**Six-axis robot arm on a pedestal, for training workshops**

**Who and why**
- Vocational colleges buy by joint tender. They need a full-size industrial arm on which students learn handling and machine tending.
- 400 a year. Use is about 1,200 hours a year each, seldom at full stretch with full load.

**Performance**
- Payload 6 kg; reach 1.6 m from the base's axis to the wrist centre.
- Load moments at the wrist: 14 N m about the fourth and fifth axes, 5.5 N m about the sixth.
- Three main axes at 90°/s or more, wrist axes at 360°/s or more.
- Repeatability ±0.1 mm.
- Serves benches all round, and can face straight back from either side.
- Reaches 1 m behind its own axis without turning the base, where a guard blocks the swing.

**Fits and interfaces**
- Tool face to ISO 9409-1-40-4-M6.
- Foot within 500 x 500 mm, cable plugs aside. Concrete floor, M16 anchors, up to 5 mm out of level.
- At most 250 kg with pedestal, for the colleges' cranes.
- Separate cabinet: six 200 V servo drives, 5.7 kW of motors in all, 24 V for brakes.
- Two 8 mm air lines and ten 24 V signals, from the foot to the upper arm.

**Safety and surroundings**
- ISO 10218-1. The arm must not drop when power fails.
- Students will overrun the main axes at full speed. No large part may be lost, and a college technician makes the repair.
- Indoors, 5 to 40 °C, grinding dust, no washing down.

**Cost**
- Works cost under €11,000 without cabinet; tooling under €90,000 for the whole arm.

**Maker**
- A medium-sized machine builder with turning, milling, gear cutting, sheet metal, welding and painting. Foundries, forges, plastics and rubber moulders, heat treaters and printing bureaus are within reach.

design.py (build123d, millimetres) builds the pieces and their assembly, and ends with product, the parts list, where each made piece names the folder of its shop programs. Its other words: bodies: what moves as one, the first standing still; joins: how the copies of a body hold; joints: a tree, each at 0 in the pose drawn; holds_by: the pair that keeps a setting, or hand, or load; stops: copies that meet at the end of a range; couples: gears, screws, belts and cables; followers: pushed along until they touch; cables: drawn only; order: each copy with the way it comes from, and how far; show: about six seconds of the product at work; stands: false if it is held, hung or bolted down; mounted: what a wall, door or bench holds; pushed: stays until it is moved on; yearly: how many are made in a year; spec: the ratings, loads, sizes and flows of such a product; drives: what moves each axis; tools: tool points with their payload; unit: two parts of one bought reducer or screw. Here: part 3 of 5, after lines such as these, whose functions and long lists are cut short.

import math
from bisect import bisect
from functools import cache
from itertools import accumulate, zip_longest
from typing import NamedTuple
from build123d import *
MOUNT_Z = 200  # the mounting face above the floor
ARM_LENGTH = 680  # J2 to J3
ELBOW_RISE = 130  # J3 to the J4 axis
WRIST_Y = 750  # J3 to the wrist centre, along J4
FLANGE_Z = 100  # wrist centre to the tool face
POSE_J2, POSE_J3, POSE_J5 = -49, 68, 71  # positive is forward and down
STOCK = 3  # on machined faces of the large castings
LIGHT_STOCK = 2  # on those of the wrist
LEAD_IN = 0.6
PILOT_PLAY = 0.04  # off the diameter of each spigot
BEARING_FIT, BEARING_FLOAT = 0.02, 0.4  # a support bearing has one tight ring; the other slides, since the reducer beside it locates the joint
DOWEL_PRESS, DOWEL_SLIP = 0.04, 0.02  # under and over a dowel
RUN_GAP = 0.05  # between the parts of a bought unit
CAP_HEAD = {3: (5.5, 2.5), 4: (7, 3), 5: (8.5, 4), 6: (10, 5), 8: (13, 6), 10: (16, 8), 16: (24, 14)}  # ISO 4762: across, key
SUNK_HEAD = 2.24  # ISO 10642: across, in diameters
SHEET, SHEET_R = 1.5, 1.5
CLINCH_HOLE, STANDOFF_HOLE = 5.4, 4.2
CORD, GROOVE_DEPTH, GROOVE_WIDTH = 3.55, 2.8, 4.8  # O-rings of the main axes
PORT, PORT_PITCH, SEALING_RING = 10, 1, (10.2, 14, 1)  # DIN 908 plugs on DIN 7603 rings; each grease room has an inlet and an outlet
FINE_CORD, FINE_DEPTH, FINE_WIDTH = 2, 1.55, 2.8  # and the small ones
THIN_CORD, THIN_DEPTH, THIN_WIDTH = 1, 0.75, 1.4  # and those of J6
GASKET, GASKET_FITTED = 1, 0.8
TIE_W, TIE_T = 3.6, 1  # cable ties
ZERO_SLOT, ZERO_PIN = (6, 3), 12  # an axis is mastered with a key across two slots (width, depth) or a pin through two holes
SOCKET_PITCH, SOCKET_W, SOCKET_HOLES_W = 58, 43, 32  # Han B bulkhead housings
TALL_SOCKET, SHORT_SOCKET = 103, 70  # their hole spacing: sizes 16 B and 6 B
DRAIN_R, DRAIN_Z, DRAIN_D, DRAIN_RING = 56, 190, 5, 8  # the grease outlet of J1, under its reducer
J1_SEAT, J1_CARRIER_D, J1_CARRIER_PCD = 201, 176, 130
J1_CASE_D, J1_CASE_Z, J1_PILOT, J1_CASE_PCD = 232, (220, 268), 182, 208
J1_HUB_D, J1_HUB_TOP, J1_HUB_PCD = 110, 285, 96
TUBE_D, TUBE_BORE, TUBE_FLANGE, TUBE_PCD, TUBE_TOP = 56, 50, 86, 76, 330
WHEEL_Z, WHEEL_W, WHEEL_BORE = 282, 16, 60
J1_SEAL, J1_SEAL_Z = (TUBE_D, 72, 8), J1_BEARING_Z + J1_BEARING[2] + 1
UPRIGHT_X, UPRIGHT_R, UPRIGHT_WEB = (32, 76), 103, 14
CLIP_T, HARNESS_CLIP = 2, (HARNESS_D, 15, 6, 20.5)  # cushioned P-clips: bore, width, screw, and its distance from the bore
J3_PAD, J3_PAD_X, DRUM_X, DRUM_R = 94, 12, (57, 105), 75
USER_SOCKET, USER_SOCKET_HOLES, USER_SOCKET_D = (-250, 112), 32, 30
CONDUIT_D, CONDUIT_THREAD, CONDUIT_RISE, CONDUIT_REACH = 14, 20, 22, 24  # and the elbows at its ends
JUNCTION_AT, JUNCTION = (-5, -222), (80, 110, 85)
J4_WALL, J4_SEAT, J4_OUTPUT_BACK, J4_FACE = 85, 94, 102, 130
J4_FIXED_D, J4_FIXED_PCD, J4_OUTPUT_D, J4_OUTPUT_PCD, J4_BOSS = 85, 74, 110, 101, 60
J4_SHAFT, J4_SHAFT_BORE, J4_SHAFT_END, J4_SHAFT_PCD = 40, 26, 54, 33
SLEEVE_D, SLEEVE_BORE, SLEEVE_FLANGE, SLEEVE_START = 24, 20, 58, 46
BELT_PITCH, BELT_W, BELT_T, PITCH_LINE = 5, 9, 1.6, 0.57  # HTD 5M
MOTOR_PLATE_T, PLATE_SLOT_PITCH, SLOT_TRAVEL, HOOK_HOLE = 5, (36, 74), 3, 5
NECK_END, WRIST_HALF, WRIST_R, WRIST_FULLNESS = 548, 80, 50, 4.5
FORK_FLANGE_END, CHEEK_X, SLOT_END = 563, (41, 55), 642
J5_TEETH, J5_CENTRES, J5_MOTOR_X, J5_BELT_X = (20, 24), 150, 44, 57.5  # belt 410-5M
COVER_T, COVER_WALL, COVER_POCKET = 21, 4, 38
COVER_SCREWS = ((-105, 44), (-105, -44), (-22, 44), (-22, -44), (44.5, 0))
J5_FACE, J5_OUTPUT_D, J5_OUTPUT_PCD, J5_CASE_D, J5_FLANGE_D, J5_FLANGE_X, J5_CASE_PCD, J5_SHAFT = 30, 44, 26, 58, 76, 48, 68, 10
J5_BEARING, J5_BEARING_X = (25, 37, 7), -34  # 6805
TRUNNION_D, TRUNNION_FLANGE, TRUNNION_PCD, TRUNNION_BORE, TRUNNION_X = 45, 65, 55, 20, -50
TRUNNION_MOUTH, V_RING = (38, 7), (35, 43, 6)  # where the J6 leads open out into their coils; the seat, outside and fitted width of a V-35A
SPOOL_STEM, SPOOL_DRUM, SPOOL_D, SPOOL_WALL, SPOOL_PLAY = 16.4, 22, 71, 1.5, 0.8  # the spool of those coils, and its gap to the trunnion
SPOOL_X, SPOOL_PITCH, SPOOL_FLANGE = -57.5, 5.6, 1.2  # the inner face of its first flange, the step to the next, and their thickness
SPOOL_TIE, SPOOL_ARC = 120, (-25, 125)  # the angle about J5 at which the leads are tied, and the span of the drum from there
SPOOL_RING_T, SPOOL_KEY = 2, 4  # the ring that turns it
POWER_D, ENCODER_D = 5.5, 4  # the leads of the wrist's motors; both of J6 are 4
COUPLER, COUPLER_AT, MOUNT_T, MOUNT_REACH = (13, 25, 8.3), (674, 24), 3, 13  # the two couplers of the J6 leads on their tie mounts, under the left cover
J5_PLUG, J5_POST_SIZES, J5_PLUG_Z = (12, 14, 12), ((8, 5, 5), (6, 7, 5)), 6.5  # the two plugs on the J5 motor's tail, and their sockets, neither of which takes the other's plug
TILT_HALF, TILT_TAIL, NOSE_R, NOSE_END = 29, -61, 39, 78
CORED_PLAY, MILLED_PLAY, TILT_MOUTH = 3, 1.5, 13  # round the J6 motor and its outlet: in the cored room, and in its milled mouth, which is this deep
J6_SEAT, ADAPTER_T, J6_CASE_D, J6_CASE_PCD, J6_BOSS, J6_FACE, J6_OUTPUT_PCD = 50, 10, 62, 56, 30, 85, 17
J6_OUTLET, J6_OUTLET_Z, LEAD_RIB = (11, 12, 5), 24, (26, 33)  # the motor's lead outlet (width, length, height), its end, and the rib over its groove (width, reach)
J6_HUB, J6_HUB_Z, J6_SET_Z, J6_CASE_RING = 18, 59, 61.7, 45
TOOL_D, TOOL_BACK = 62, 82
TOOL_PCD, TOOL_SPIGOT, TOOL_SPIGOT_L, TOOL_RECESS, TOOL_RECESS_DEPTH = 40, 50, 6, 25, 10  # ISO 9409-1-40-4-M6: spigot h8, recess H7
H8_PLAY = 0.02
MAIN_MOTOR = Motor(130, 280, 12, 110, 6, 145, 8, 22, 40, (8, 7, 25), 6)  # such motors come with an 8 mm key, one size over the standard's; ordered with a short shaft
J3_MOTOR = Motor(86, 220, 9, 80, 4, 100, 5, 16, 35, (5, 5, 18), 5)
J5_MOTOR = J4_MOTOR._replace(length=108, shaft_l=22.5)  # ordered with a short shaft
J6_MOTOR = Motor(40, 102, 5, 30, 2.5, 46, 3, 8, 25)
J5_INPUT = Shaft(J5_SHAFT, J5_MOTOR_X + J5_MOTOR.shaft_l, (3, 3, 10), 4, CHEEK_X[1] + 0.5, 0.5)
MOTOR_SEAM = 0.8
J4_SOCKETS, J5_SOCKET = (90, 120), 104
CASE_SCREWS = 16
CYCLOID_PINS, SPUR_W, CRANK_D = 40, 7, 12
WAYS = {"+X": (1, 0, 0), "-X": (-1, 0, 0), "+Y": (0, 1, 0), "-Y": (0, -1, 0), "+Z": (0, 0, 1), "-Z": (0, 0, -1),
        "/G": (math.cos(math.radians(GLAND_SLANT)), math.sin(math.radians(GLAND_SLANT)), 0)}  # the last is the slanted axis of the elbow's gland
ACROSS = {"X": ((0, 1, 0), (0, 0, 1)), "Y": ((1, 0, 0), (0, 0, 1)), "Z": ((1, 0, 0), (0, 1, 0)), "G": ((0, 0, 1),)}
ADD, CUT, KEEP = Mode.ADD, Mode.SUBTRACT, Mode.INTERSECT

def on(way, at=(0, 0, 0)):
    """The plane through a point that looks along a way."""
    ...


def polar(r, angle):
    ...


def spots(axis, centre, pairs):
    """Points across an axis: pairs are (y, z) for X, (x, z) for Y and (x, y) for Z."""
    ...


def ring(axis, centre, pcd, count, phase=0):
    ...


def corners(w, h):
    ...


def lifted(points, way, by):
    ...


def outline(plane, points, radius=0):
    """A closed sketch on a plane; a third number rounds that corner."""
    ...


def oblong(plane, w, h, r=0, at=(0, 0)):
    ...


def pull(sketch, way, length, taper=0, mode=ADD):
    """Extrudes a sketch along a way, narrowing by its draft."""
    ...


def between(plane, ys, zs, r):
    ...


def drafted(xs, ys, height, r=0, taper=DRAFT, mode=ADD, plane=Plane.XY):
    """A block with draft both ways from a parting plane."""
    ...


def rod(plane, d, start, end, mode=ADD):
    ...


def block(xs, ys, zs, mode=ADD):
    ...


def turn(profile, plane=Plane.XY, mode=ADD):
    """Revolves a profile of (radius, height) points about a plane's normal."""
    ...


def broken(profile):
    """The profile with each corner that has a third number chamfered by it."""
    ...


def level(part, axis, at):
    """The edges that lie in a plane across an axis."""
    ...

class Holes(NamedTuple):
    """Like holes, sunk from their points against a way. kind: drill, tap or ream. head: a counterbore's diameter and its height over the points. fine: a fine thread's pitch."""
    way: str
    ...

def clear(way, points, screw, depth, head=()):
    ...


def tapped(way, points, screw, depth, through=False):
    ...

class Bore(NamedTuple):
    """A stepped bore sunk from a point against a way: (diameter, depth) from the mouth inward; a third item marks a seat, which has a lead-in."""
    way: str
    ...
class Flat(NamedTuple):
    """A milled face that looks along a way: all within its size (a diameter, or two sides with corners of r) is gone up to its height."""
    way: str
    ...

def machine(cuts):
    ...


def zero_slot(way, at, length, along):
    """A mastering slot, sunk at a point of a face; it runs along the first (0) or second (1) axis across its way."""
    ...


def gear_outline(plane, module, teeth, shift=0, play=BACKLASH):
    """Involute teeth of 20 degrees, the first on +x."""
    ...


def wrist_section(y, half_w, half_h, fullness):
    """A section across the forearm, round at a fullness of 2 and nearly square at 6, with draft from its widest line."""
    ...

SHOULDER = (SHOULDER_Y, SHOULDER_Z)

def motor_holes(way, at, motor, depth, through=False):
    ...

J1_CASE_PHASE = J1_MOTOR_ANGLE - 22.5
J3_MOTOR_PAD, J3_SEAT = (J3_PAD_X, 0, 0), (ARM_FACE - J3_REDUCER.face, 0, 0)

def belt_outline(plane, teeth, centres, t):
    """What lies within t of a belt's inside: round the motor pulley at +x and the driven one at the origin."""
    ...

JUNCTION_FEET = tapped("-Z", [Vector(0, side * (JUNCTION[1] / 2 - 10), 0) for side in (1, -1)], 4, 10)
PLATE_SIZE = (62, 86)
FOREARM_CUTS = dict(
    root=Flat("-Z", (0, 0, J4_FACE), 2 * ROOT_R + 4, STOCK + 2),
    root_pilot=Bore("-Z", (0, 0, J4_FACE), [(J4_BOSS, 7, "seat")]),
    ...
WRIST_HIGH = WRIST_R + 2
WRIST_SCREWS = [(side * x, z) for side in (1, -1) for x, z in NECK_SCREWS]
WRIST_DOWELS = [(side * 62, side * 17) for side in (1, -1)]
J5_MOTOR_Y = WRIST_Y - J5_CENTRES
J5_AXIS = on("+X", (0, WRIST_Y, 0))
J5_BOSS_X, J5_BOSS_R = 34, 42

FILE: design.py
@cache
def fork_form():
    half = CHEEK_X[1] + LIGHT_STOCK + 1.2
    with BuildPart() as cheeks:
        with BuildSketch(Plane.YZ):
            with BuildLine():
                ThreePointArc((WRIST_Y, WRIST_R), (WRIST_Y + WRIST_R, 0), (WRIST_Y, -WRIST_R))
                Polyline((WRIST_Y, WRIST_R), (NECK_END + 4, WRIST_R), (NECK_END + 4, -WRIST_R), (WRIST_Y, -WRIST_R))
            make_face()
        extrude(amount=half + 1, both=True)
        drafted((-half, half), (NECK_END, WRIST_Y + 60), 60, mode=KEEP)
    with BuildPart() as form:
        extrude(Face(wrist_section(NECK_END - 5, WRIST_HALF, WRIST_HIGH, WRIST_FULLNESS)), amount=30, dir=(0, 1, 0))
        drafted((-90, 90), (NECK_END - LIGHT_STOCK - 1.2, FORK_FLANGE_END + 2.5), 70, mode=KEEP)
        add(cheeks.part)
    return form.part


@cache
def fork_rooms():
    """The gap that the tilting body swings through, with the cheeks' bores."""
    with BuildPart() as gap:
        pull(between(Plane.XY.offset(-WRIST_R - 10), (-CHEEK_X[0], CHEEK_X[0]), (SLOT_END, WRIST_Y + 80), 10), "+Z", 2 * WRIST_R + 20)
        turn([(0, J5_BOSS_X), (J5_BOSS_R - 2, J5_BOSS_X), (J5_BOSS_R, CHEEK_X[0] + 1), (0, CHEEK_X[0] + 1)], J5_AXIS, CUT)
        rod(J5_AXIS, J5_CASE_D - 6, 0, CHEEK_X[1] + 10)
        rod(J5_AXIS, TRUNNION_D - 6, -CHEEK_X[1] - 10, 0)
    with BuildPart() as room:
        pull(oblong(on("+X", (-CHEEK_X[1] - 10, J5_MOTOR_Y + 1, 0)), 68, 2 * COVER_POCKET, 6), "+X", CHEEK_X[1] + 10 + J5_MOTOR_X - 14)
        pull(oblong(on("+X", (0, J5_MOTOR_Y + 1, 0)), 68, 63, 4), "+X", CHEEK_X[1] + 10)
        pull(oblong(on("+Y", (-7, NECK_END - 10, 0)), 72, 2 * COVER_POCKET - 2, 14), "+Y", 35)
    return gap.part, room.part


def cover_screws(side):
    return spots("X", (side * CHEEK_X[1], WRIST_Y, 0), COVER_SCREWS)


J5_PLATE_AT = (J5_MOTOR_X, J5_MOTOR_Y, 0)
COUPLER_X = -CHEEK_X[1] - MOUNT_T - COUPLER[2] / 2
COUPLER_SCREWS = [Vector(-CHEEK_X[1], COUPLER_AT[0], side * (COUPLER_AT[1] - MOUNT_REACH)) for side in (1, -1)]
SIDE_FLAT = (260, 130)
FORK_CUTS = dict(
    rear=Flat("-Y", (0, NECK_END, 0), (2 * WRIST_HALF + 8, 2 * WRIST_HIGH + 12), 5),
    dowels=Holes("-Y", spots("Y", (0, NECK_END, 0), WRIST_DOWELS), 6 + DOWEL_SLIP, 8, "ream", False),
    neck_screws=tapped("-Y", spots("Y", (0, NECK_END, 0), WRIST_SCREWS), 5, FORK_FLANGE_END - NECK_END, True),
    right=Flat("+X", (CHEEK_X[1], FORK_FLANGE_END + SIDE_FLAT[0] / 2, 0), SIDE_FLAT, 27, 10),
    plate_recess=Flat("+X", (J5_MOTOR_X, J5_MOTOR_Y + 1, 0), (PLATE_SIZE[0] + 7, PLATE_SIZE[1] + 1), CHEEK_X[1] - J5_MOTOR_X, 5.5),
    plate_screws=tapped("+X", spots("X", J5_PLATE_AT, corners(*PLATE_SLOT_PITCH)), 4, 9),
    reducer=Bore("+X", (CHEEK_X[1], WRIST_Y, 0), [(J5_FLANGE_D + 1, CHEEK_X[1] - J5_FLANGE_X), (J5_CASE_D, CHEEK_X[1] - J5_BOSS_X + 0.5, "seat")]),
    reducer_screws=tapped("+X", ring("X", (J5_FLANGE_X, WRIST_Y, 0), J5_CASE_PCD, 6), 4, J5_FLANGE_X - J5_BOSS_X, True),
    zero_slot=Flat("+X", (CHEEK_X[0] - 0.5, WRIST_Y, -WRIST_R - ZERO_SLOT[1]), (ZERO_SLOT[0], 4 * ZERO_SLOT[1]), CHEEK_X[1] - CHEEK_X[0] + 1, 2.6),  # J5 is mastered at 90 degrees
    right_cover=tapped("+X", cover_screws(1), 4, 9),
    left=Flat("-X", (-CHEEK_X[1], FORK_FLANGE_END + SIDE_FLAT[0] / 2, 0), SIDE_FLAT, 27, 10),
    trunnion=Bore("-X", (-CHEEK_X[1], WRIST_Y, 0), [(TRUNNION_FLANGE + 1, CHEEK_X[1] + TRUNNION_X), (TRUNNION_D, CHEEK_X[1] - CHEEK_X[0] + 0.5, "seat")]),
    trunnion_screws=tapped("-X", ring("X", (TRUNNION_X, WRIST_Y, 0), TRUNNION_PCD, 4, 45), 4, -TRUNNION_X - CHEEK_X[0], True),
    clip_screws=tapped("-X", COUPLER_SCREWS, 4, 9.5),
    left_cover=tapped("-X", cover_screws(-1), 4, 9))


def make_wrist_fork():
    with BuildPart() as fork:
        add(fork_form())
        add(fork_rooms(), mode=CUT)
        machine(FORK_CUTS)
    return fork.part


COVER_REAR = FORK_FLANGE_END + 0.5 - WRIST_Y
COVER_RIM, COVER_MOUTH = (WRIST_R, COVER_REAR, 12), (COVER_POCKET + 0.5, COVER_REAR + 4.5, 7)  # front radius, rear edge and corner radius


def cover_outline(z, r, rear, corner):
    with BuildSketch(Plane.XY.offset(z)) as sketch:
        with BuildLine():
            ThreePointArc((0, r), (r, 0), (0, -r))
            Polyline((0, r), (rear, r), (rear, -r), (0, -r))
        make_face()
        fillet(sketch.vertices().group_by(Axis.X)[0], corner)
    return sketch.sketch


@cache
def cover_room():
    with BuildPart() as room:
        pull(cover_outline(-LIGHT_STOCK, *COVER_MOUTH), "+Z", COVER_T - COVER_WALL + LIGHT_STOCK, 2)
        fillet(level(room.part, "Z", COVER_T - COVER_WALL), 3)
    return room.part


@cache
def cover_form():
    """A side cover as cast; x runs forward from the J5 axis and z = 0 is its rim."""
    with BuildPart() as form:
        pull(cover_outline(-LIGHT_STOCK, WRIST_R + 0.1, *COVER_RIM[1:]), "+Z", COVER_T + LIGHT_STOCK, 2.5)
        fillet(level(form.part, "Z", COVER_T), 7)
    return form.part


COVER_SEAT = 9
COVER_CUTS = dict(rim=Flat("-Z", ((COVER_REAR + WRIST_R) / 2, 0, 0), (WRIST_R - COVER_REAR + 6, 2 * WRIST_R + 6), LIGHT_STOCK + 1),
                  screws=clear("+Z", spots("Z", (0, 0, COVER_SEAT), COVER_SCREWS), 4, COVER_SEAT, (7.5, COVER_T - COVER_SEAT + 1)))


def make_wrist_cover():
    with BuildPart() as cover:
        add(cover_form())
        add(cover_room(), mode=CUT)
        machine(COVER_CUTS)
    return cover.part


def make_cover_gasket():
    with BuildPart() as gasket:
        pull(cover_outline(0, *COVER_RIM), "+Z", GASKET)
        pull(cover_outline(0, *COVER_MOUTH), "+Z", GASKET, mode=CUT)
        clear("+Z", spots("Z", (0, 0, GASKET), COVER_SCREWS), 4, GASKET).cut()
    return gasket.part


TRUNNION_T = 4
TRUNNION_STEP = TRUNNION_MOUTH[1] - TRUNNION_T
TRUNNION_THROAT = TRUNNION_STEP + (TRUNNION_MOUTH[0] - TRUNNION_BORE) / 2
TRUNNION_NECK, TRUNNION_SEAT = J5_BEARING_X - TRUNNION_X, J5_BEARING[0] - BEARING_FIT
V_RING_BACK = TRUNNION_NECK - V_RING[2]
TRUNNION_PROFILE = broken([(TRUNNION_BORE / 2, TRUNNION_THROAT), (TRUNNION_MOUTH[0] / 2, TRUNNION_STEP), (TRUNNION_MOUTH[0] / 2, -TRUNNION_T, 0.5),
                           (TRUNNION_FLANGE / 2, -TRUNNION_T, 0.5), (TRUNNION_FLANGE / 2, 0), ((TRUNNION_D - PILOT_PLAY) / 2, 0), ((TRUNNION_D - PILOT_PLAY) / 2, V_RING_BACK, LEAD_IN),
                           (V_RING[0] / 2, V_RING_BACK), (V_RING[0] / 2, TRUNNION_NECK - 2), (14, TRUNNION_NECK - BEARING_FLOAT), (TRUNNION_SEAT / 2, TRUNNION_NECK - BEARING_FLOAT),
                           (TRUNNION_SEAT / 2, TRUNNION_NECK + J5_BEARING[2], 0.5), (TRUNNION_BORE / 2, TRUNNION_NECK + J5_BEARING[2], 0.5)])
TRUNNION_HOLES = clear("-Z", ring("Z", (0, 0, -TRUNNION_T), TRUNNION_PCD, 4, 45), 4, TRUNNION_T)


def make_trunnion():
    """Carries the tilting body's second bearing and lets the J6 leads in along the axis. A cone leads the V-ring onto its seat, behind which it passes the cheek's bore.."""
    with BuildPart() as trunnion:
        turn(TRUNNION_PROFILE)
        TRUNNION_HOLES.cut()
    return trunnion.part


# The spool of the J6 leads and its ring turn with the tilting body; their z is its x, and their x points to its tail.
RING_FRONT, RING_R, RING_RIM = J5_BEARING_X + J5_BEARING[2], J5_BEARING[1] / 2 - PILOT_PLAY, 34.5

RING_WEB, RING_BACK, RING_BORE = RING_FRONT + 0.5, RING_FRONT + SPOOL_RING_T, SPOOL_STEM + 0.2
RING_PROFILE = broken([(RING_BORE / 2, RING_WEB, 0.3), (RING_RIM / 2, RING_WEB), (RING_RIM / 2, RING_FRONT), (RING_R, RING_FRONT), (RING_R, RING_BACK, 0.3), (RING_BORE / 2, RING_BACK)])
SPOOL_END, COIL_LAYERS = SPOOL_X - 2 * SPOOL_PITCH - SPOOL_FLANGE, [SPOOL_X - SPOOL_FLANGE / 2 - (k + 0.5) * SPOOL_PITCH for k in range(2)]
SPOOL_BUNDLE = (SPOOL_WALL + ENCODER_D + 0.4, SPOOL_PITCH + ENCODER_D)  # what the tie goes round: the drum's wall and both leads
SPOOL_TIE_PLANE = Plane(origin=(*polar((SPOOL_DRUM - SPOOL_WALL + ENCODER_D) / 2, 90 + SPOOL_TIE), sum(COIL_LAYERS) / 2), x_dir=polar(1, 90 + SPOOL_TIE), z_dir=polar(1, SPOOL_TIE))


def make_spool_ring():
    """Bonded in behind the support bearing, once the J5 output screws are tight.."""
    with BuildPart() as ring_part:
        turn(RING_PROFILE)
        block((0, TRUNNION_BORE / 2), (-SPOOL_KEY / 2, SPOOL_KEY / 2), (RING_FRONT, RING_BACK), CUT)
    return ring_part.part


def make_lead_spool():
    """Keyed and snapped into its ring. The J6 leads lie still in its stem, come out beside its drum and are tied to it."""
    stem, neck, cup = SPOOL_STEM / 2, TRUNNION_BORE / 2 - SPOOL_PLAY, TRUNNION_MOUTH[0] / 2 - SPOOL_PLAY
    throat, mouth, catch, tongue = TRUNNION_X + TRUNNION_THROAT - 1, TRUNNION_X + TRUNNION_STEP - 1, RING_BACK + 0.1, 3
    with BuildPart() as spool:
        turn(annulus(SPOOL_DRUM - 2 * SPOOL_WALL, SPOOL_DRUM, SPOOL_END, SPOOL_X))
        for k in range(3):
            turn(annulus(SPOOL_DRUM - SPOOL_WALL, SPOOL_D, SPOOL_X - k * SPOOL_PITCH - SPOOL_FLANGE, SPOOL_X - k * SPOOL_PITCH))
        window = Plane(origin=(0, 0, SPOOL_END), x_dir=polar(1, 90 + SPOOL_TIE + SPOOL_ARC[1]))
        add(Solid.make_cylinder(cup - SPOOL_WALL, SPOOL_X - SPOOL_END, window, 360 - SPOOL_ARC[1] + SPOOL_ARC[0]), mode=CUT)
        with BuildSketch(SPOOL_TIE_PLANE):
            Rectangle(SPOOL_BUNDLE[0] + 3 * TIE_T, 3 * SPOOL_PITCH)
            with Locations((-ENCODER_D / 2, 0)):
                Rectangle(SPOOL_WALL + 0.4, SPOOL_BUNDLE[1], mode=CUT)
        extrude(amount=TIE_W / 2 + 0.3, both=True, mode=CUT)
        turn([(stem - 1.3, catch + 2), (stem - 0.3, catch + 2), (stem + 0.55, catch + 0.4), (stem + 0.55, catch), (stem, catch), (stem, RING_WEB), (neck, RING_WEB), (neck, throat), (cup, mouth), (cup, SPOOL_X),
              (cup - SPOOL_WALL, SPOOL_X), (cup - SPOOL_WALL, mouth - 0.6), (neck - SPOOL_WALL, throat - 0.6, 5), (stem - 1.3, RING_WEB - 1)])
        for side in (1, -1):
            block((side * tongue, side * (tongue + 1)), (-cup, cup), (throat + 2, catch + 2), CUT)
            block((side * tongue, side * cup), (-cup, cup), (RING_BACK, catch + 2), CUT)
        block((stem - 1, neck + SPOOL_PLAY / 2), (0.1 - SPOOL_KEY / 2, SPOOL_KEY / 2 - 0.1), (RING_WEB, RING_BACK))
    return spool.part


# ================================================================ tilting body (x is J5, z is J6) and tool flange
@cache
def tilt_form():
    with BuildPart() as box:
        drafted((-TILT_HALF, TILT_HALF), (TILT_TAIL, 43), TILT_HALF, 9, 1.5, plane=Plane.XZ)
        fillet(level(box.part, "Y", TILT_HALF) + level(box.part, "Y", -TILT_HALF), 7)
    with BuildPart() as hubs:
        turn([(0, J5_BEARING_X - 4), (26, J5_BEARING_X - 4), (26.5, -20), (26, 20), (25, J5_FACE + 6), (0, J5_FACE + 6)], on("+X"))
        drafted((J5_BEARING_X - LIGHT_STOCK - 0.6, J5_FACE + 2.6 + LIGHT_STOCK), (-30, 30), 30, mode=KEEP, plane=Plane.XZ)
    with BuildPart() as form:
        turn([(0, 28), (26, 29), (32, 36, 4), (32, 43.5), (NOSE_R, 48, 3), (NOSE_R, 66, 8), (J6_CASE_D / 2 + 4, NOSE_END + LIGHT_STOCK), (0, NOSE_END + LIGHT_STOCK + 1)])
        drafted((-LEAD_RIB[1], 4 - TILT_HALF), (10, 47), LEAD_RIB[0] / 2, 2, 5, plane=Plane.XZ)
        add([box.part, hubs.part])
    return form.part


def motor_room(play):
    """Round the J6 motor: the side of its square, and the reach and the width of the groove for its outlet."""
    return J6_MOTOR.frame + 2 * play, J6_MOTOR.frame / 2 + J6_OUTLET[2] + play, J6_OUTLET[0] + 2 * play


@cache
def tilt_room():
    """The room for the J6 motor, with the groove that its leads slide down. Its mouth, between the case screws, is cast small and milled.."""
    with BuildPart() as room:
        for play, low, groove_low, high in ((CORED_PLAY, TILT_TAIL + 6, 0, MOUTH_Z), (MILLED_PLAY - LIGHT_STOCK, MOUTH_Z, MOUTH_Z, J6_SEAT + STOCK)):
            side, reach, width = motor_room(play)
            pull(oblong(Plane.XY.offset(low), side, side, 9), "+Z", high - low)
            pull(between(Plane.XY.offset(groove_low), (-reach, 0), (-width / 2, width / 2), 3), "+Z", high - groove_low)
        rod(Plane.XY, J6_CASE_D - 4, J6_SEAT + LIGHT_STOCK, NOSE_END + 30)
        rod(on("-X"), 30, 0, 60)
    return room.part


J5_HEADS, MOUTH_Z, (MOUTH_SIDE, MOUTH_GROOVE, MOUTH_GROOVE_W) = J5_FACE - 4.5, J6_SEAT - TILT_MOUTH, motor_room(MILLED_PLAY)
TILT_CUTS = dict(
    nose=Flat("+Z", (0, 0, NOSE_END), 2 * NOSE_R + 4, LIGHT_STOCK + 2),
    seat=Bore("+Z", (0, 0, NOSE_END), [(J6_CASE_D, NOSE_END - J6_SEAT, "seat")]),
    mouth=Flat("+Z", (0, 0, MOUTH_Z - 1), (MOUTH_SIDE, MOUTH_SIDE), TILT_MOUTH + 1, 4.5),
    lead_groove=Flat("+Z", (-MOUTH_GROOVE / 2, 0, MOUTH_Z - 1), (MOUTH_GROOVE, MOUTH_GROOVE_W), TILT_MOUTH + 1, 4.2),
    j6_screws=tapped("+Z", ring("Z", (0, 0, J6_SEAT), J6_CASE_PCD, 8, 22.5), 3, 8.5),
    j6_zero=zero_slot("+Z", (0, J6_CASE_D / 2 + 2, NOSE_END), 16, 1),
    j5_zero=zero_slot("+X", (NOSE_R, 0, 57), 30, 1),
    drive_face=Flat("+X", (J5_FACE + 2, 0, 0), 56, LIGHT_STOCK + 2),
    drive_seat=Bore("+X", (J5_FACE + 2, 0, 0), [(J5_OUTPUT_D, 2, "seat")]),
    bearing_face=Flat("-X", (J5_BEARING_X, 0, 0), 56, LIGHT_STOCK + 2),
    bearing=Bore("-X", (J5_BEARING_X, 0, 0), [(J5_BEARING[1] - BEARING_FIT, J5_BEARING[2] + SPOOL_RING_T, "seat"), (RING_RIM, 13)]),
    j5_screws=clear("-X", ring("X", (J5_HEADS, 0, 0), J5_OUTPUT_PCD, 8), 4, J5_FACE - J5_HEADS, (7.5, 5)))


def make_tilt_body():
    with BuildPart() as body:
        add(tilt_form())
        add(tilt_room(), mode=CUT)
        machine(TILT_CUTS)
    return body.part


ADAPTER_R, ADAPTER_BORE = (J6_CASE_D - PILOT_PLAY) / 2, J6_MOTOR.spigot / 2
ADAPTER_PROFILE = broken([(ADAPTER_BORE, THIN_DEPTH, 0.3), (ADAPTER_BORE + THIN_WIDTH, THIN_DEPTH), (ADAPTER_BORE + THIN_WIDTH, 0), (ADAPTER_R, 0, 0.4), (ADAPTER_R, ADAPTER_T), (ADAPTER_BORE, ADAPTER_T)])
ADAPTER_CUTS = dict(through=clear("-Z", ring("Z", (0, 0, 0), J6_CASE_PCD, 8, 22.5), 3, ADAPTER_T), motor=motor_holes("-Z", (0, 0, 0), J6_MOTOR, 6.5))


def make_j6_adapter():
    """Shuts the grease room of J6: an O-ring lies on each of its faces, and the motor's screw holes are blind. The gear is greased for life.."""
    with BuildPart() as adapter:
        turn(ADAPTER_PROFILE)
        machine(ADAPTER_CUTS)
    return adapter.part


TOOL_T, TOOL_PILOT = FLANGE_Z - TOOL_BACK, J6_FACE - TOOL_BACK
TOOL_WEB, TOOL_VENT = TOOL_T - TOOL_RECESS_DEPTH, 6
TOOL_RIM, TOOL_SPIGOT_R = TOOL_T - TOOL_SPIGOT_L, (TOOL_SPIGOT - H8_PLAY) / 2
TOOL_PROFILE = broken([(TOOL_VENT / 2, TOOL_PILOT), (J6_BOSS / 2, TOOL_PILOT), (J6_BOSS / 2, 0, 0.5), (TOOL_D / 2, 0, 0.5), (TOOL_D / 2, TOOL_RIM, 1), (TOOL_SPIGOT_R, TOOL_RIM), (TOOL_SPIGOT_R, TOOL_T, 0.5),
                       (TOOL_RECESS / 2, TOOL_T, 0.5), (TOOL_RECESS / 2, TOOL_WEB), (TOOL_VENT / 2, TOOL_WEB)])
TOOL_CUTS = dict(
    tool=tapped("+Z", ring("Z", (0, 0, TOOL_T), TOOL_PCD, 4, 45), 6, TOOL_T, True),
    dowel=Holes("+Z", ring("Z", (0, 0, TOOL_T), TOOL_PCD, 1, 90), 6, 8, "ream", False),
    zero_slot=Flat("+Z", (0, TOOL_D / 2 + ZERO_SLOT[1], -0.5), (ZERO_SLOT[0], 4 * ZERO_SLOT[1]), TOOL_RIM + 1, 2.6),  # in line with the dowel hole
    screws=clear("+Z", ring("Z", (0, 0, TOOL_WEB), J6_OUTPUT_PCD, 6), 4, TOOL_WEB - TOOL_PILOT))


def make_tool_flange():
    """ISO 9409-1-40-4-M6."""
    with BuildPart() as tool:
        turn(TOOL_PROFILE)
        machine(TOOL_CUTS)
    return tool.part


# ================================================================ bought parts, to their catalogue sizes
def hexagon(plane, across_flats):
    return outline(plane, [polar(across_flats / math.sqrt(3), 60 * k) for k in range(6)])


def revolved(profile):
    with BuildPart() as part:
        turn(profile)
    return part.part


def annulus(bore, outside, z0, z1):
    return [(bore / 2, z0), (outside / 2, z0), (outside / 2, z1), (bore / 2, z1)]


def thread(male, d, pitch, start, end):
    return {"male": male, "d": d, "pitch": pitch, "from": list(start), "to": list(end)}


@cache
def screw(standard, d, length):
    head, key = CAP_HEAD[d]
    tip = [(0, -length), (d * 0.39, -length), (d / 2, d * 0.11 - length), (d / 2, -0.62 * d if standard == "ISO10642" else 0)]
    top, height = {"ISO4762": ([(head / 2, 0), (head / 2, 0.9 * d), (head * 0.45, d)], d), "ISO10642": ([(SUNK_HEAD * d / 2, 0)], 0),
                   "ISO7380": ([(0.95 * d, 0), (0.95 * d, 0.08 * d), (0.8 * d, 0.3 * d), (0.4 * d, 0.55 * d)], 0.55 * d), "ISO4026": ([], 0)}[standard]
    with BuildPart() as part:
        turn(tip + top + [(0, height)])
        pull(hexagon(Plane.XY.offset(height), key if standard == "ISO4762" else d / 2), "-Z", d * (0.55 if standard == "ISO4762" else 0.35), mode=CUT)
    return part.part


def nut(d, across_flats, height):
    with BuildPart() as part:
        pull(hexagon(Plane.XY, across_flats), "+Z", height)
        turn(broken([(d / 2, 0), (across_flats * 0.58, 0, across_flats * 0.06), (across_flats * 0.58, height, across_flats * 0.06), (d / 2, height)]), mode=KEEP)
    return part.part


def dowel(d, length):
    return revolved(broken([(0, 0), (d / 2, 0, d / 10), (d / 2, length, d / 10), (0, length)]))


def pull_dowel(d, length):
    with BuildPart() as part:
        add(dowel(d, length))
        tapped("-Z", [Vector()], d // 2, d - 2).cut()
    return part.part


def o_ring(bore, cord):
    with BuildPart() as part:
        Torus((bore + cord) / 2, cord / 2)
    return part.part


def bearing_ring(sizes, inner, ball=0):
    bore, outside, width = sizes
    race = bore + (outside - bore) * 0.32
    with BuildPart() as part:
        turn(annulus(bore, race, 0, width) if inner else annulus(race + 2 * RUN_GAP, outside, 0, width))
        if ball:
            with Locations((0, 0, width / 2)):
                Torus(race / 2 + ball / 4, ball / 2 + (0 if inner else RUN_GAP), mode=ADD if inner else CUT)
    return part.part


def oil_seal():
    shaft, outside, width = J1_SEAL
    return revolved([(shaft / 2 - 0.2, 2), (shaft / 2 + 2.5, 1), (shaft / 2 + 2.5, width - 2), (outside / 2 - 2, width - 2), (outside / 2 - 2, 0), (outside / 2 + 0.1, 0), (outside / 2 + 0.1, width - 1), (outside / 2 - 0.3, width), (shaft / 2 + 0.6, width)])


def v_ring():
    """Stretched over the trunnion; its lip presses on the tilting body."""
    r, outside, width = V_RING[0] / 2 - 0.3, V_RING[1] / 2, V_RING[2]
    return revolved([(r, 0), (outside, 0), (outside, 2.6), (r + 1.8, 3.2), (outside, width - 0.5), (outside - 0.5, width + 0.2), (r, 3.8)])


def grease_plug():
    with BuildPart() as part:
        turn(broken([(0, -8), (PORT / 2, -8, 0.6), (PORT / 2, 0), (7, 0), (7, 3, 0.6), (0, 3)]))
        pull(hexagon(Plane.XY.offset(3), 5), "-Z", 4, mode=CUT)
    return part.part


SOCKET_BOSS, SOCKET_THREAD = 3, 10


def socket_base(motor, behind):
    """Where a plug's nut seats on a motor: the encoder's socket stands on the narrower tail."""
    return Vector(motor.frame / 2 + SOCKET_BOSS - (motor.frame * 0.07 if behind > motor.length * 0.8 else 0), 0, -behind)


def stator(motor, sockets=(), plugs=()):
    """Frame, winding, brake and encoder of a servo motor."""
    side, tail = motor.frame, motor.length * 0.77
    relief = motor.pcd / 2 / math.sqrt(2) - CAP_HEAD[motor.screw][0] / 2 - side / 100
    with BuildPart() as part:
        with BuildSketch():
            Rectangle(side, side)
            chamfer(vertices(), side * 0.05)
        extrude(amount=-motor.flange)
        with BuildSketch(Plane.XY.offset(-motor.flange)) as frame:
            Rectangle(side, side)
            with Locations(*corners(2 * relief + side, 2 * relief + side)):
                RectangleRounded(side, side, side * 0.07, mode=CUT)
            chamfer(vertices().filter_by(lambda v: max(abs(v.X), abs(v.Y)) > side / 2 - 0.01), side * 0.025)
        extrude(amount=motor.flange - tail)
        if plugs:
            with BuildSketch(Plane.XY.offset(-motor.flange - 8)):
                with PolarLocations(side / 2, 4):
                    with GridLocations(0, relief / 3.2, 1, 5):
                        Rectangle(3, relief / 7)
            extrude(amount=motor.flange + 8 - tail * 0.6, mode=CUT)
            with BuildSketch(Plane.XY.offset(-tail * 0.66)):
                with PolarLocations(side / 2, 3, 90, 270):
                    Rectangle(3, relief * 1.4)
            extrude(amount=-tail * 0.28, mode=CUT)
            for behind in (motor.flange + 3, tail * 0.62):  # the seams between end shield, winding and brake
                with BuildSketch(Plane.XY.offset(-behind)):
                    Rectangle(side, side)
                    add(scale(frame.sketch_local, 1 - 2 * MOTOR_SEAM / side, mode=Mode.PRIVATE), mode=CUT)
                extrude(amount=-MOTOR_SEAM, mode=CUT)
        with BuildSketch(Plane.XY.offset(-tail)):
            Rectangle(side * 0.86, side * 0.86)
            chamfer(vertices(), side * 0.22)
            fillet(vertices(), side * 0.1)
        extrude(amount=tail - motor.length + (5 if plugs else 0))
        fillet(part.edges().group_by(Axis.Z)[0], side * 0.04)
        if plugs:
            turn([(0, -motor.length), (side * 0.14, -motor.length), (side * 0.14, 1 - motor.length), (side * 0.31, 1 - motor.length, 2), (side * 0.33, 6 - motor.length), (0, 6 - motor.length)])
            for head in (on("-Z", (x, y, -tail)) for x, y in corners(1.78 * relief, 0.87 * side)):  # the screws of the encoder's cover
                rod(head, side * 0.05, 0, 3)
                pull(hexagon(head.offset(1), side * 0.023), "-Z", 2, mode=CUT)
        rod(Plane.XY, motor.spigot - PILOT_PLAY, 0, motor.spigot_h)
        for behind, plug in zip_longest(sockets, plugs):
            seat = on("+X", socket_base(motor, behind) if plug else (side / 2 + 1, 0, -behind))
            pull(oblong(seat, *((plug + 8, plug + 8) if plug else (14, 20)), 2), "-X", 8)
            if plug:
                rod(seat, plug, 0, SOCKET_THREAD)
        turn([(r + RUN_GAP * (r > 0), z - RUN_GAP * (1 if z < -motor.length / 2 else -1)) for r, z in rotor_core(motor)] + [(0, motor.spigot_h + motor.collar + 1)], mode=CUT)
        clear("-Z", ring("Z", (0, 0, -motor.flange), motor.pcd, 4, 45), motor.screw, motor.flange).cut()
    return part.part


J5_POSTS = [on("+X", (J5_MOTOR.frame * 0.43, side * J5_PLUG_Z, -J5_SOCKET)) for side in (1, -1)]


def socket_post(plane, size, play=0):
    """A small socket, with a barb on each side for its plug's latch."""
    (w, t, h), through = size, Plane(origin=plane.origin, x_dir=plane.x_dir, z_dir=-plane.y_dir)
    side = [(w / 2 + play, -4), (w / 2 + play, h - 2.5 - play), (w / 2 + 0.4 + play, h - 2.2 - play), (w / 2 - 0.3 + 8 * play, h + play)]
    return extrude(outline(through, side + [(-a, b) for a, b in side[::-1]]).faces(), amount=t / 2 + play, both=True, mode=CUT if play else ADD)


def j5_stator():
    with BuildPart() as part:
        add(stator(J5_MOTOR))
        for post, size in zip(J5_POSTS, J5_POST_SIZES):
            socket_post(post, size)
    return part.part


def j6_stator():
    """Its two leads leave their outlet side by side, toward the tail."""
    width, length, rise = J6_OUTLET
    with BuildPart() as part:
        add(stator(J6_MOTOR))
        pull(oblong(on("+X", (J6_MOTOR.frame / 2, 0, J6_OUTLET_Z + length / 2 - J6_SEAT)), width, length, 1), "+X", rise)
    return part.part


def j5_plug(socket):
    w, length, h = J5_PLUG
    with BuildPart() as part:
        pull(oblong(Plane.XY.offset(0.3), w, length, 1.5, (0, -2.5)), "+Z", h)
        socket_post(Plane.XY, socket, 0.1)
    return part.part


def rotor_core(motor):
    """Encoder shaft, brake disc and magnets, up to where the shaft leaves the frame."""
    r, length, journal = motor.frame * 0.23, motor.length, motor.shaft / 2 + (2 if motor.key else 0)
    return [(0, -0.9 * length), (journal / 2, -0.9 * length), (journal / 2, -0.7 * length), (r * 1.2, -0.7 * length), (r * 1.2, -0.67 * length), (journal, -0.67 * length), (journal, -0.56 * length),
            (r, -0.56 * length), (r, -0.14 * length), (journal, -0.14 * length), (journal, motor.collar)]


SHAFT_FLAT = 0.5


def key_seat(motor):
    """The key lies along the shaft's +x side: the middle of its underside."""
    return Vector(motor.shaft / 2 - motor.key[1] * 0.6, 0, motor.collar + motor.key_from + motor.key[2] / 2)


def parallel_key(motor):
    with BuildPart() as key:
        with BuildSketch(on("+X", key_seat(motor))):
            SlotOverall(motor.key[2], motor.key[0] - 0.02, rotation=90)
        extrude(amount=motor.key[1])
    return key.part


def shaft_end(motor):
    return tapped("+Z", [(0, 0, motor.shaft_l)], motor.end_screw, 3 * motor.end_screw)


def rotor(motor):
    r = motor.shaft / 2 - (0.01 if motor.key else 0)
    with BuildPart() as part:
        turn(rotor_core(motor) + ([(r, motor.collar)] if motor.key else []) + [(r, motor.shaft_l - 0.5), (r - 0.5, motor.shaft_l), (0, motor.shaft_l)])
        if motor.key:
            add(parallel_key(motor), mode=CUT)
            shaft_end(motor).cut()
        else:
            block((r - SHAFT_FLAT, r), (-r, r), (motor.spigot_h + 2, motor.shaft_l), CUT)
    return part.part


def plug_outlet(size):
    return Vector(1.75 * size, 0, max(1.3 * size, 21))


def elbow_plug(size):
    """A round metal plug with its coupling nut, elbow and cable clamp."""
    out, top = on("+X", (0, 0, plug_outlet(size).Z)), plug_outlet(size).Z + 0.52 * size
    with BuildPart() as part:
        turn([(size / 2, 0), (size / 2 + 3.5, 0), (size / 2 + 3.5, 14, 1), (size / 2, 14), (size / 2, top, 0.4 * size), (0, top), (0, SOCKET_THREAD + 1), (size / 2, SOCKET_THREAD + 1)])
        turn([(0, 0), (0.44 * size, 0), (0.44 * size, 0.75 * size), (0.56 * size, 0.75 * size), (0.56 * size, 1.15 * size), (0.4 * size, 1.2 * size), (0.4 * size, 1.75 * size), (0, 1.75 * size)], out)
        pull(oblong(out.offset(1.35 * size), 1.3 * size, 0.45 * size, 2), "+X", 0.3 * size)
    return part.part


J1_CARRIER_HOLES = [tapped("-Z", ring("Z", (0, 0, 0), J1_CARRIER_PCD, 9), 10, 18), tapped("-Z", ring("Z", (0, 0, 0), TUBE_PCD, 4, 45), 4, 7)]
J1_HUB_HOLES = [tapped("+Z", ring("Z", (0, 0, J1_HUB_TOP - J1_SEAT), J1_HUB_PCD, 6), 5, 11)]
J1_RINGS = dict(tube=TUBE_D + 4, carrier=155, case=J1_PILOT + 3)  # the bores of their O-rings


def face_groove(bore, z, way, depth=GROOVE_DEPTH, width=GROOVE_WIDTH):
    turn(annulus(bore - 0.2, bore - 0.2 + 2 * width, z, z - way * depth), mode=CUT)


def j1_reducer(part):
    low, high = (z - J1_SEAT for z in J1_CASE_Z)
    g, r, hub = RUN_GAP, J1_CARRIER_D / 2 - PILOT_PLAY / 2, J1_HUB_D / 2 - PILOT_PLAY / 2
    with BuildPart() as unit:
        if part == "carrier":
            turn(broken([(TUBE_D / 2 + 0.03, 0, 0.5), (r, 0, 0.5), (r, low - g), (85, low - g), (85, high - 6), (hub + g, high - 6), (hub + g, 40), (TUBE_D / 2 + 0.03, 40)]))
            face_groove(J1_RINGS["carrier"], 0, -1)
            face_groove(J1_RINGS["tube"], 0, -1, FINE_DEPTH, FINE_WIDTH)
            Holes("-Z", [(-DRAIN_R, 0, 0)], DRAIN_D, high - 6).cut()  # the way of the grease through the unit
        elif part == "case":
            pilot = J1_PILOT / 2 - PILOT_PLAY / 2
            turn(broken([(85 + g, low), (J1_CASE_D / 2, low, 1), (J1_CASE_D / 2, high, 1), (pilot, high), (pilot, high + 6, 0.5), (hub + g, high + 6), (hub + g, high - 6 + g), (85 + g, high - 6 + g)]))
            face_groove(J1_RINGS["case"], high, 1)
            clear("+Z", ring("Z", (0, 0, high), J1_CASE_PCD, 8, J1_CASE_PHASE), 8, high - low).cut()
        else:
            turn(annulus(WHEEL_BORE, 2 * hub, 40 + g, J1_HUB_TOP - J1_SEAT))
        for holes in {"carrier": J1_CARRIER_HOLES, "case": [], "input": J1_HUB_HOLES}[part]:
            holes.cut()
    return unit.part


def output_holes(size):
    return tapped("+Z", ring("Z", (0, 0, size.face), size.output_pcd, size.output_count), size.output_screw, 16)


PILOT_RING_Z, PILOT_RING_LESS = -8, 4


def crank_places(gear, gear_z):
    """The undersides of a reducer's two spur gears; gear_z is where the input gear's z = 0 lies."""
    return ring("Z", (0, 0, gear_z + gear.end - 0.5 - SPUR_W), gear.module * (gear.teeth + gear.spur_teeth), 2)


def spur_gear(gear):
    with BuildPart() as part:
        pull(gear_outline(Plane.XY, gear.module, gear.spur_teeth, -gear.shift), "+Z", SPUR_W)
        rod(Plane.XY, CRANK_D, -CRANK_D, 0)
    return part.part


def cycloid(size, gear, gear_z, part):
    g, r, body, hub = RUN_GAP, size.output / 2, size.body / 2 - PILOT_PLAY / 2, gear.hub / 2
    with BuildPart() as unit:
        if part == "case":
            turn(broken([(r + g, -size.back), (body, -size.back, 0.5), (body, 0), (size.flange / 2, 0, 0.5), (size.flange / 2, size.flange_t, 0.5), (body, size.flange_t), (body, size.face - 6, 0.5), (r + g, size.face - 6),
                         (r + g, 6), (r - 3, 6), (r - 3, -6), (r + g, -6)]))
            turn(annulus(size.body - 2 * FINE_DEPTH, size.body, PILOT_RING_Z - FINE_WIDTH / 2, PILOT_RING_Z + FINE_WIDTH / 2), mode=CUT)
            clear("+Z", ring("Z", (0, 0, size.flange_t), size.case_pcd, CASE_SCREWS), size.case_screw, size.flange_t).cut()
        else:
            turn(broken([(hub + 2, 2 - size.back), (r, 2 - size.back), (r, -6 - g), (r - 3 - g, -6 - g), (r - 3 - g, 6 + g), (r, 6 + g), (r, size.face, 0.5), (size.plug / 2, size.face, 0.5),
                         (size.plug / 2, gear_z + gear.end + 1), (hub + 2, gear_z + gear.end + 1)]))
            for crank in crank_places(gear, gear_z):
                rod(Plane(origin=crank), gear.module * (gear.spur_teeth + 2.5), -g, SPUR_W + g, CUT)
                rod(Plane(origin=crank), CRANK_D + g, -CRANK_D - g, 0, CUT)
            face_groove(size.o_ring, size.face, 1)
            output_holes(size).cut()
    return unit.part


J2_GEAR_Z = UPRIGHT_X[0] + MAIN_MOTOR.collar - UPRIGHT_X[1]
J3_GEAR_Z = J3_PAD_X + J3_MOTOR.collar - J3_SEAT[0]
G, P, J5_JOURNAL = RUN_GAP, PILOT_PLAY / 2, J5_SHAFT / 2 + 2
# Strain-wave units: each part's profile and its holes.
WAVE_PARTS = {
    "J4 reducer case": ([(J4_SHAFT / 2 + G, J4_SEAT), (J4_FIXED_D / 2 - P, J4_SEAT), (J4_FIXED_D / 2 - P, 108), (47, 108), (47, 120), (30 + G, 120), (30 + G, 106 - G), (J4_SHAFT / 2 + G, 106 - G)],
                        tapped("-Z", ring("Z", (0, 0, J4_SEAT), J4_FIXED_PCD, CASE_SCREWS, 180 / CASE_SCREWS), 4, 13)),
    "J4 reducer output": ([(J4_FIXED_D / 2 + G, J4_OUTPUT_BACK), (J4_OUTPUT_D / 2, J4_OUTPUT_BACK), (J4_OUTPUT_D / 2, J4_FACE), (J4_BOSS / 2 - P, J4_FACE), (J4_BOSS / 2 - P, J4_FACE + 3), (SLEEVE_D / 2 - P, J4_FACE + 3), (SLEEVE_D / 2 - P, 120 + G),
                           (47 + G, 120 + G), (47 + G, 108 - G), (J4_FIXED_D / 2 + G, 108 - G)], clear("+Z", FOREARM_CUTS["root_screws"].points, 4, J4_FACE - J4_OUTPUT_BACK)),
    "J4 wave generator": ([(J4_SHAFT_BORE / 2, J4_SHAFT_END), (J4_SHAFT / 2 - P, J4_SHAFT_END), (J4_SHAFT / 2 - P, 106), (30, 106), (30, 120), (J4_SHAFT_BORE / 2, 120)],
                          tapped("-Z", ring("Z", (0, 0, J4_SHAFT_END), J4_SHAFT_PCD, 4, 45), 3, 7)),
    "J5 reducer case": ([(J5_OUTPUT_D / 2 + G, 35), (J5_CASE_D / 2 - P, 35), (J5_CASE_D / 2 - P, J5_FLANGE_X), (J5_FLANGE_D / 2, J5_FLANGE_X), (J5_FLANGE_D / 2, CHEEK_X[1]), (J5_JOURNAL + G, CHEEK_X[1]), (J5_JOURNAL + G, 51),
                         (20 + G, 51), (20 + G, 42 + G), (25 + G, 42 + G), (25 + G, 38 - G), (J5_OUTPUT_D / 2 + G, 38 - G)], clear("+Z", ring("Z", (0, 0, CHEEK_X[1]), J5_CASE_PCD, 6), 4, CHEEK_X[1] - J5_FLANGE_X)),
    "J5 reducer output": ([(0, J5_FACE), (J5_OUTPUT_D / 2 - P, J5_FACE), (J5_OUTPUT_D / 2 - P, 38), (25, 38), (25, 42), (0, 42)], tapped("-Z", ring("Z", (0, 0, J5_FACE), J5_OUTPUT_PCD, 8), 4, 9)),
    "J5 wave generator": (broken([(0, 42 + G), (20, 42 + G), (20, 51 - G), (J5_JOURNAL, 51 - G), (J5_JOURNAL, J5_INPUT.collar), (J5_SHAFT / 2 - 0.01, J5_INPUT.collar), (J5_SHAFT / 2 - 0.01, J5_INPUT.shaft_l, 0.3), (0, J5_INPUT.shaft_l)]),
                          shaft_end(J5_INPUT)),
    "J6 reducer case": (broken([(20 + G, J6_SEAT + ADAPTER_T, 0.5), (J6_CASE_D / 2 - P, J6_SEAT + ADAPTER_T), (J6_CASE_D / 2 - P, NOSE_END), (22 + G, NOSE_END), (22 + G, 77), (24 + G, 77), (24 + G, 72 - G), (20 + G, 72 - G)]),
                        clear("+Z", ring("Z", (0, 0, NOSE_END), J6_CASE_PCD, 8, 22.5), 3, NOSE_END - J6_SEAT - ADAPTER_T)),
    "J6 reducer output": ([(5, 72), (24, 72), (24, 77 - G), (22, 77 - G), (22, 81), (J6_BOSS / 2 - P, 81), (J6_BOSS / 2 - P, J6_FACE), (0, J6_FACE), (0, 80), (5, 80)], tapped("+Z", ring("Z", (0, 0, J6_FACE), J6_OUTPUT_PCD, 6), 4, 8.5)),
    "J6 wave generator": ([(J6_MOTOR.shaft / 2 + 0.01, J6_HUB_Z), (J6_HUB / 2, J6_HUB_Z), (J6_HUB / 2, 63.5), (20, 63.5), (20, 72 - G), (J6_MOTOR.shaft / 2 + 0.01, 72 - G)],
                          *(tapped(way, lifted([(0, 0, J6_SET_Z)], way, J6_HUB / 2), 3, J6_HUB / 2 - 3, True) for way in ("+X", "+Y")))}


def wave_part(name):
    profile, *features = WAVE_PARTS[name]
    with BuildPart() as part:
        turn(profile)
        if name == "J5 wave generator":
            add(parallel_key(J5_INPUT), mode=CUT)
        if name == "J6 reducer case":
            face_groove(J6_CASE_RING, J6_SEAT + ADAPTER_T, -1, THIN_DEPTH, THIN_WIDTH)
        if name == "J6 wave generator":  # its bore has a flat for the motor shaft
            block((J6_MOTOR.shaft / 2 - SHAFT_FLAT + 0.02, 5), (-3, 3), (J6_HUB_Z, 72 - G))
        for feature in features:
            feature.cut()
    return part.part


def belt(teeth, centres):
    """A toothed belt's back, round the motor pulley at +x and the driven one at the origin."""
    with BuildPart() as part:
        for t, mode in ((BELT_T, ADD), (0, CUT)):
            pull(belt_outline(Plane.XY, teeth, centres, t), "+Z", BELT_W, mode=mode)
    return part.part


SOCKET_FLANGE, SOCKET_HIGH, INSERT_BACK = 5, 27, 14


def socket_housing(span):
    """A Han B bulkhead housing with its locking levers; y is its length."""
    with BuildPart() as part:
        pull(oblong(Plane.XY, SOCKET_W, span + 11, 4), "+Z", SOCKET_FLANGE)
        pull(oblong(Plane.XY, SOCKET_W - 2, span - 9, 6), "+Z", SOCKET_HIGH)
        if span == TALL_SOCKET:
            for end in (1, -1):
                for side in (1, -1):
                    lever = [(end * 22, 9, 4), (end * (span / 2 + 12), 16, 3), (end * (span / 2 + 12), 33, 3), (end * (span / 2), 31, 3), (end * 22, 21, 4)]
                    pull(outline(Plane.YZ.offset(side * 22 - 1.5), lever), "+X", 3)
                pull(oblong(Plane.YZ.offset(-23), 6, 15, 2.5, (end * (span / 2 + 8.5), 24.5)), "+X", 46)
        else:
            for end in (1, -1):
                pull(outline(Plane.XZ.offset(end * (span / 2 - 5) - 1.5), [(6, 9), (-33, 12), (-33, 28), (6, 22)], 3), "-Y", 3)
            pull(oblong(Plane.XZ.offset(5 - span / 2), 6, 14, 2.5, (-29.5, 20)), "-Y", span - 10)
        pull(oblong(Plane.XY, 32, span - 24, 3), "+Z", SOCKET_HIGH, mode=CUT)
        clear("+Z", spots("Z", (0, 0, SOCKET_FLANGE), corners(SOCKET_HOLES_W, span)), 4, SOCKET_FLANGE).cut()
    return part.part


def socket_insert(span):
    with BuildPart() as part:
        pull(oblong(Plane.XY.offset(-INSERT_BACK), 32, span - 24, 3), "+Z", INSERT_BACK + SOCKET_HIGH - 6)
        pull(oblong(Plane.XY, 28, span - 32, 4), "+Z", SOCKET_HIGH + 5)
        with BuildSketch(Plane.XY.offset(SOCKET_HIGH + 5)):
            with GridLocations(7, 7.5, 3, (span - 36) // 7):
                Circle(1.6)
        extrude(amount=-6, mode=CUT)
    return part.part


def gland(d, bore, across_flats, length, reach):
    """A bulkhead gland or push-in fitting: its thread points to -z."""
    r = across_flats / 2
    with BuildPart() as part:
        turn(broken([(0, -reach), (d / 2, -reach, 0.8), (d / 2, 0), (r - 1, 0), (r - 1, length * 0.45), (r - 3, length * 0.45), (r - 3, length * 0.55), (r - 1, length * 0.55), (r - 1, length, 2), (0, length)]))
        pull(hexagon(Plane.XY, across_flats), "+Z", length * 0.2 + 1)
        rod(Plane.XY, bore, -reach, length, CUT)
    return part.part


def air_elbow():
    """A white push-in bulkhead elbow for 8 mm tube."""
    out = on("+X", (0, 0, 30))
    with BuildPart() as part:
        turn([(0, -12), (8, -12), (8, 0), (9.5, 0), (9.5, 12), (7.5, 12), (7.5, 38, 7), (0, 38)])
        pull(hexagon(Plane.XY, 21), "+Z", 7)
        turn([(0, 0), (7, 0), (7, 8), (8.5, 9), (8.5, 17), (6, 17), (6, 19), (0, 19)], out)
        rod(out, 8, 0, 19, CUT)
        rod(Plane.XY, 8.2, -12, 31, CUT)
    return part.part


def conduit_elbow():
    """The conduit leaves along +x."""
    out, r = on("+X", (0, 0, CONDUIT_RISE)), CONDUIT_THREAD / 2
    with BuildPart() as part:
        turn([(0, -10), (r, -10), (r, 0), (r - 0.5, 0), (r - 0.5, CONDUIT_RISE + r, r - 1), (0, CONDUIT_RISE + r)])
        pull(hexagon(Plane.XY, 25), "+Z", 6)
        turn([(0, 0), (r - 1, 0), (r - 1, 11), (r + 1.5, 12), (r + 1.5, CONDUIT_REACH, 1.5), (0, CONDUIT_REACH)], out)
        rod(out, CONDUIT_D + 0.5, -2, CONDUIT_REACH, CUT)
        rod(Plane.XY, CONDUIT_D - 2, -10, CONDUIT_RISE, CUT)
    return part.part

def user_socket():
    """A round flange socket with its screw cap."""
    with BuildPart() as part:
        pull(oblong(Plane.XY, USER_SOCKET_HOLES + 9, USER_SOCKET_HOLES + 9, 4), "+Z", 3)
        turn([(0, -16), (USER_SOCKET_D / 2 - 0.3, -16), (USER_SOCKET_D / 2 - 0.3, 8), (17, 8), (17, 21, 2), (3, 21), (3, 24), (0, 24)])
        clear("+Z", spots("Z", (0, 0, 3), corners(USER_SOCKET_HOLES, USER_SOCKET_HOLES)), 3, 3).cut()
    return part.part


def junction_box():
    """Its lid faces the hood's; the glands of its leads are left out"""
    w, length, h = JUNCTION
    with BuildPart() as part:
        pull(oblong(on("+Y", (0, 15 - length / 2, h / 2)), w, h, 5), "+Y", length - 15)
        pull(oblong(on("-Y", (0, 15 - length / 2, h / 2)), w, h, 5), "-Y", 15, 2)
        JUNCTION_FEET.cut()
    return part.part


LUG_T, LUG_L = 0.8, 16


def ring_lug():
    with BuildPart() as part:
        rod(Plane.XY, 10, 0, LUG_T)
        block((0, 9), (-2, 2), (0, LUG_T))
        rod(on("+X", (0, 0, 2.5)), 4.6, 8, LUG_L)
        rod(Plane.XY, 5.3, 0, LUG_T, CUT)
    return part.part


def clinch_nut():
    return revolved([(2, -0.9), (CLINCH_HOLE / 2, -0.9), (CLINCH_HOLE / 2, 0), (3.95, 0), (3.95, 2), (2, 2)])


def grommet():
    return revolved([(10, -3), (16, -3, 1.5), (16, 0), (13, 0), (13, SHEET), (14, SHEET), (12.5, SHEET + 3), (10, SHEET + 3)])


def cable_tie(bundle):
    """Drawn tight round the outline of a bundle, with its head at -x and its tail cut off."""
    left = bundle.bounding_box().min.X
    with BuildPart() as part:
        extrude(offset(bundle, TIE_T, mode=Mode.PRIVATE), amount=TIE_W / 2, both=True)
        extrude(bundle, amount=TIE_W / 2, both=True, mode=CUT)
        block((left - 4, left - TIE_T / 4), (-2.5, 2.5), (-TIE_W / 2 - 1, TIE_W / 2 + 1))
    return part.part


def p_clip(bore, width, screw_d, offset):
    """Its screw stands on the origin; the bore runs along y."""
    loop = on("+Y", (-offset, 0, bore / 2 + CLIP_T))
    with BuildPart() as part:
        rod(loop, bore + 2 * CLIP_T, -width / 2, width / 2)
        block((-offset, screw_d + 0.5), (-width / 2, width / 2), (0, CLIP_T))
        rod(loop, bore, -width / 2, width / 2, CUT)
        clear("+Z", [(0, 0, CLIP_T)], screw_d, CLIP_T).cut()
    return part.part


def coupler():
    """A plug and a socket, mated, with their latch; y is their length."""
    w, length, h = COUPLER
    with BuildPart() as part:
        block((-w / 2, w / 2), (-length / 2, length / 2 - 8), (0, h))
        block((0.6 - w / 2, w / 2 - 0.6), (0, length / 2), (0.6, h - 0.6))
        block((-2, 2), (3, length / 2), (h - 1, h + 2.5))
    return part.part


def tie_mount():
    """Its screw stands on the origin; the tie goes round a coupler."""
    w, _, h = COUPLER
    with BuildPart() as part:
        pull(between(Plane.XY, (-4.5, MOUNT_REACH + w / 2 + 1.2), (-4.5, 4.5), 2), "+Z", MOUNT_T)
        pull(between(on("-Y", (0, 2.4, 0)), (MOUNT_REACH - w / 2 - 1.2, MOUNT_REACH + w / 2 + 1.2), (1, MOUNT_T + h + 1.2), 1), "-Y", 4.8)
        block((MOUNT_REACH - w / 2, MOUNT_REACH + w / 2), (-5, 5), (MOUNT_T, MOUNT_T + h), CUT)
        clear("+Z", [(0, 0, MOUNT_T)], 4, MOUNT_T).cut()
    return part.part


# ================================================================ where everything goes, in the order of assembly
# A belt that is "wound" is an endless one, slipped over the pulleys' open ends before the motor plate is drawn back; an O-ring that is "opened" is stretched over its spigot
ROBOT = Pos(0, 0, MOUNT_Z)
ARM = ROBOT * Pos(0, *SHOULDER) * Rot(-POSE_J2, 0, 0)
ELBOW = ARM * Pos(0, 0, ARM_LENGTH) * Rot(-POSE_J3, 0, 0)
FOREARM = ELBOW * Pos(0, 0, ELBOW_RISE)
TILT = FOREARM * Pos(0, WRIST_Y, 0) * Rot(-90 - POSE_J5, 0, 0)
FRAMES = {"ground": ROBOT, "swing stop": ROBOT, "swivel": ROBOT, "J1 centre gear": ROBOT, "J1 rotor": ROBOT, "J2 rotor": ROBOT, "lower arm": ARM, "elbow": ELBOW, "J3 rotor": ELBOW,
          "J4 input": ELBOW, "J4 rotor": ELBOW, "forearm": FOREARM, "J5 input": FOREARM, "J5 rotor": FOREARM, "tilting body": TILT, "J6 rotor": TILT, "flange": TILT,
          **{f"{axis} crank {k}": ARM for axis in ("J2", "J3") for k in (1, 2)}}
CRANKS = {}
PLACES, BODIES, SCREWS, JOINS = {}, {body: [] for body in FRAMES}, {}, []


def at(way, point=(0, 0, 0), toward=None):
    """A place whose z looks along a way; toward is the way of its x."""
    return Plane(origin=point, x_dir=WAYS[toward] if toward else ACROSS[way[1]][0], z_dir=WAYS[way]).location


def spot(body, point):
    return [round(v, 3) for v in (FRAMES[body] * Pos(*point)).position]


def heading(body, way):
    frame = FRAMES[body]
    return [round(v, 6) for v in ((frame * Pos(*WAYS.get(way, way))).position - frame.position).normalized()]


def place(name, body, *places, join=()):
    """Adds copies of a piece to a body; join is the copy that holds each, and how."""
    names = []
    for where in places or [Pos()]:
        PLACES.setdefault(name, []).append(FRAMES[body] * where)
        names.append(f"{name}-{len(PLACES[name])}")
    BODIES[body] += names
    JOINS.extend([copy, *join] for copy in names if join)
    return names


def put(copies, body="ground", way=None, travel=60):
    return {"put": copies, **({"from": heading(body, way), "travel": travel} if way else {})}


def fit(name, body, places, way=None, travel=60, join=()):
    return put(place(name, body, *(places if isinstance(places, list) else [places]), join=join), body, way, travel)


def screws(name, size, body, way, points, within=Pos(), standard="ISO4762"):
    """Screws whose heads bear on the points and look along the way."""
    SCREWS[name] = (standard, *size)
    return fit(name, body, [within * at(way, p) for p in points], tuple((within * Pos(*WAYS[way])).position - within.position), size[1] + 10)


def one_by_one(step, body, paths):
    """The copies of a step, each on its own way in: straight moves from its place outward."""
    return [{"put": [copy], "path": [[round(v * Vector(move).length, 3) for v in heading(body, tuple(move))] for move in path]} for copy, path in zip(step["put"], paths)]


def round_the_forearm(step, points, along):
    """Screws that are brought in from the side, then along the forearm."""
    return one_by_one(step, "forearm", [[(0, along, 0), Vector(p.X, 0, p.Z).normalized() * 70] for p in points])


def group(name, steps, body, way, travel):
    return [{"group": name, "steps": steps}, put(["@" + name], body, way, travel)]


def motor_screws(name, length, body, motor, where):
    return screws(name, (motor.screw, length), body, "-Z", ring("Z", (0, 0, -motor.flange), motor.pcd, 4, 45), where)
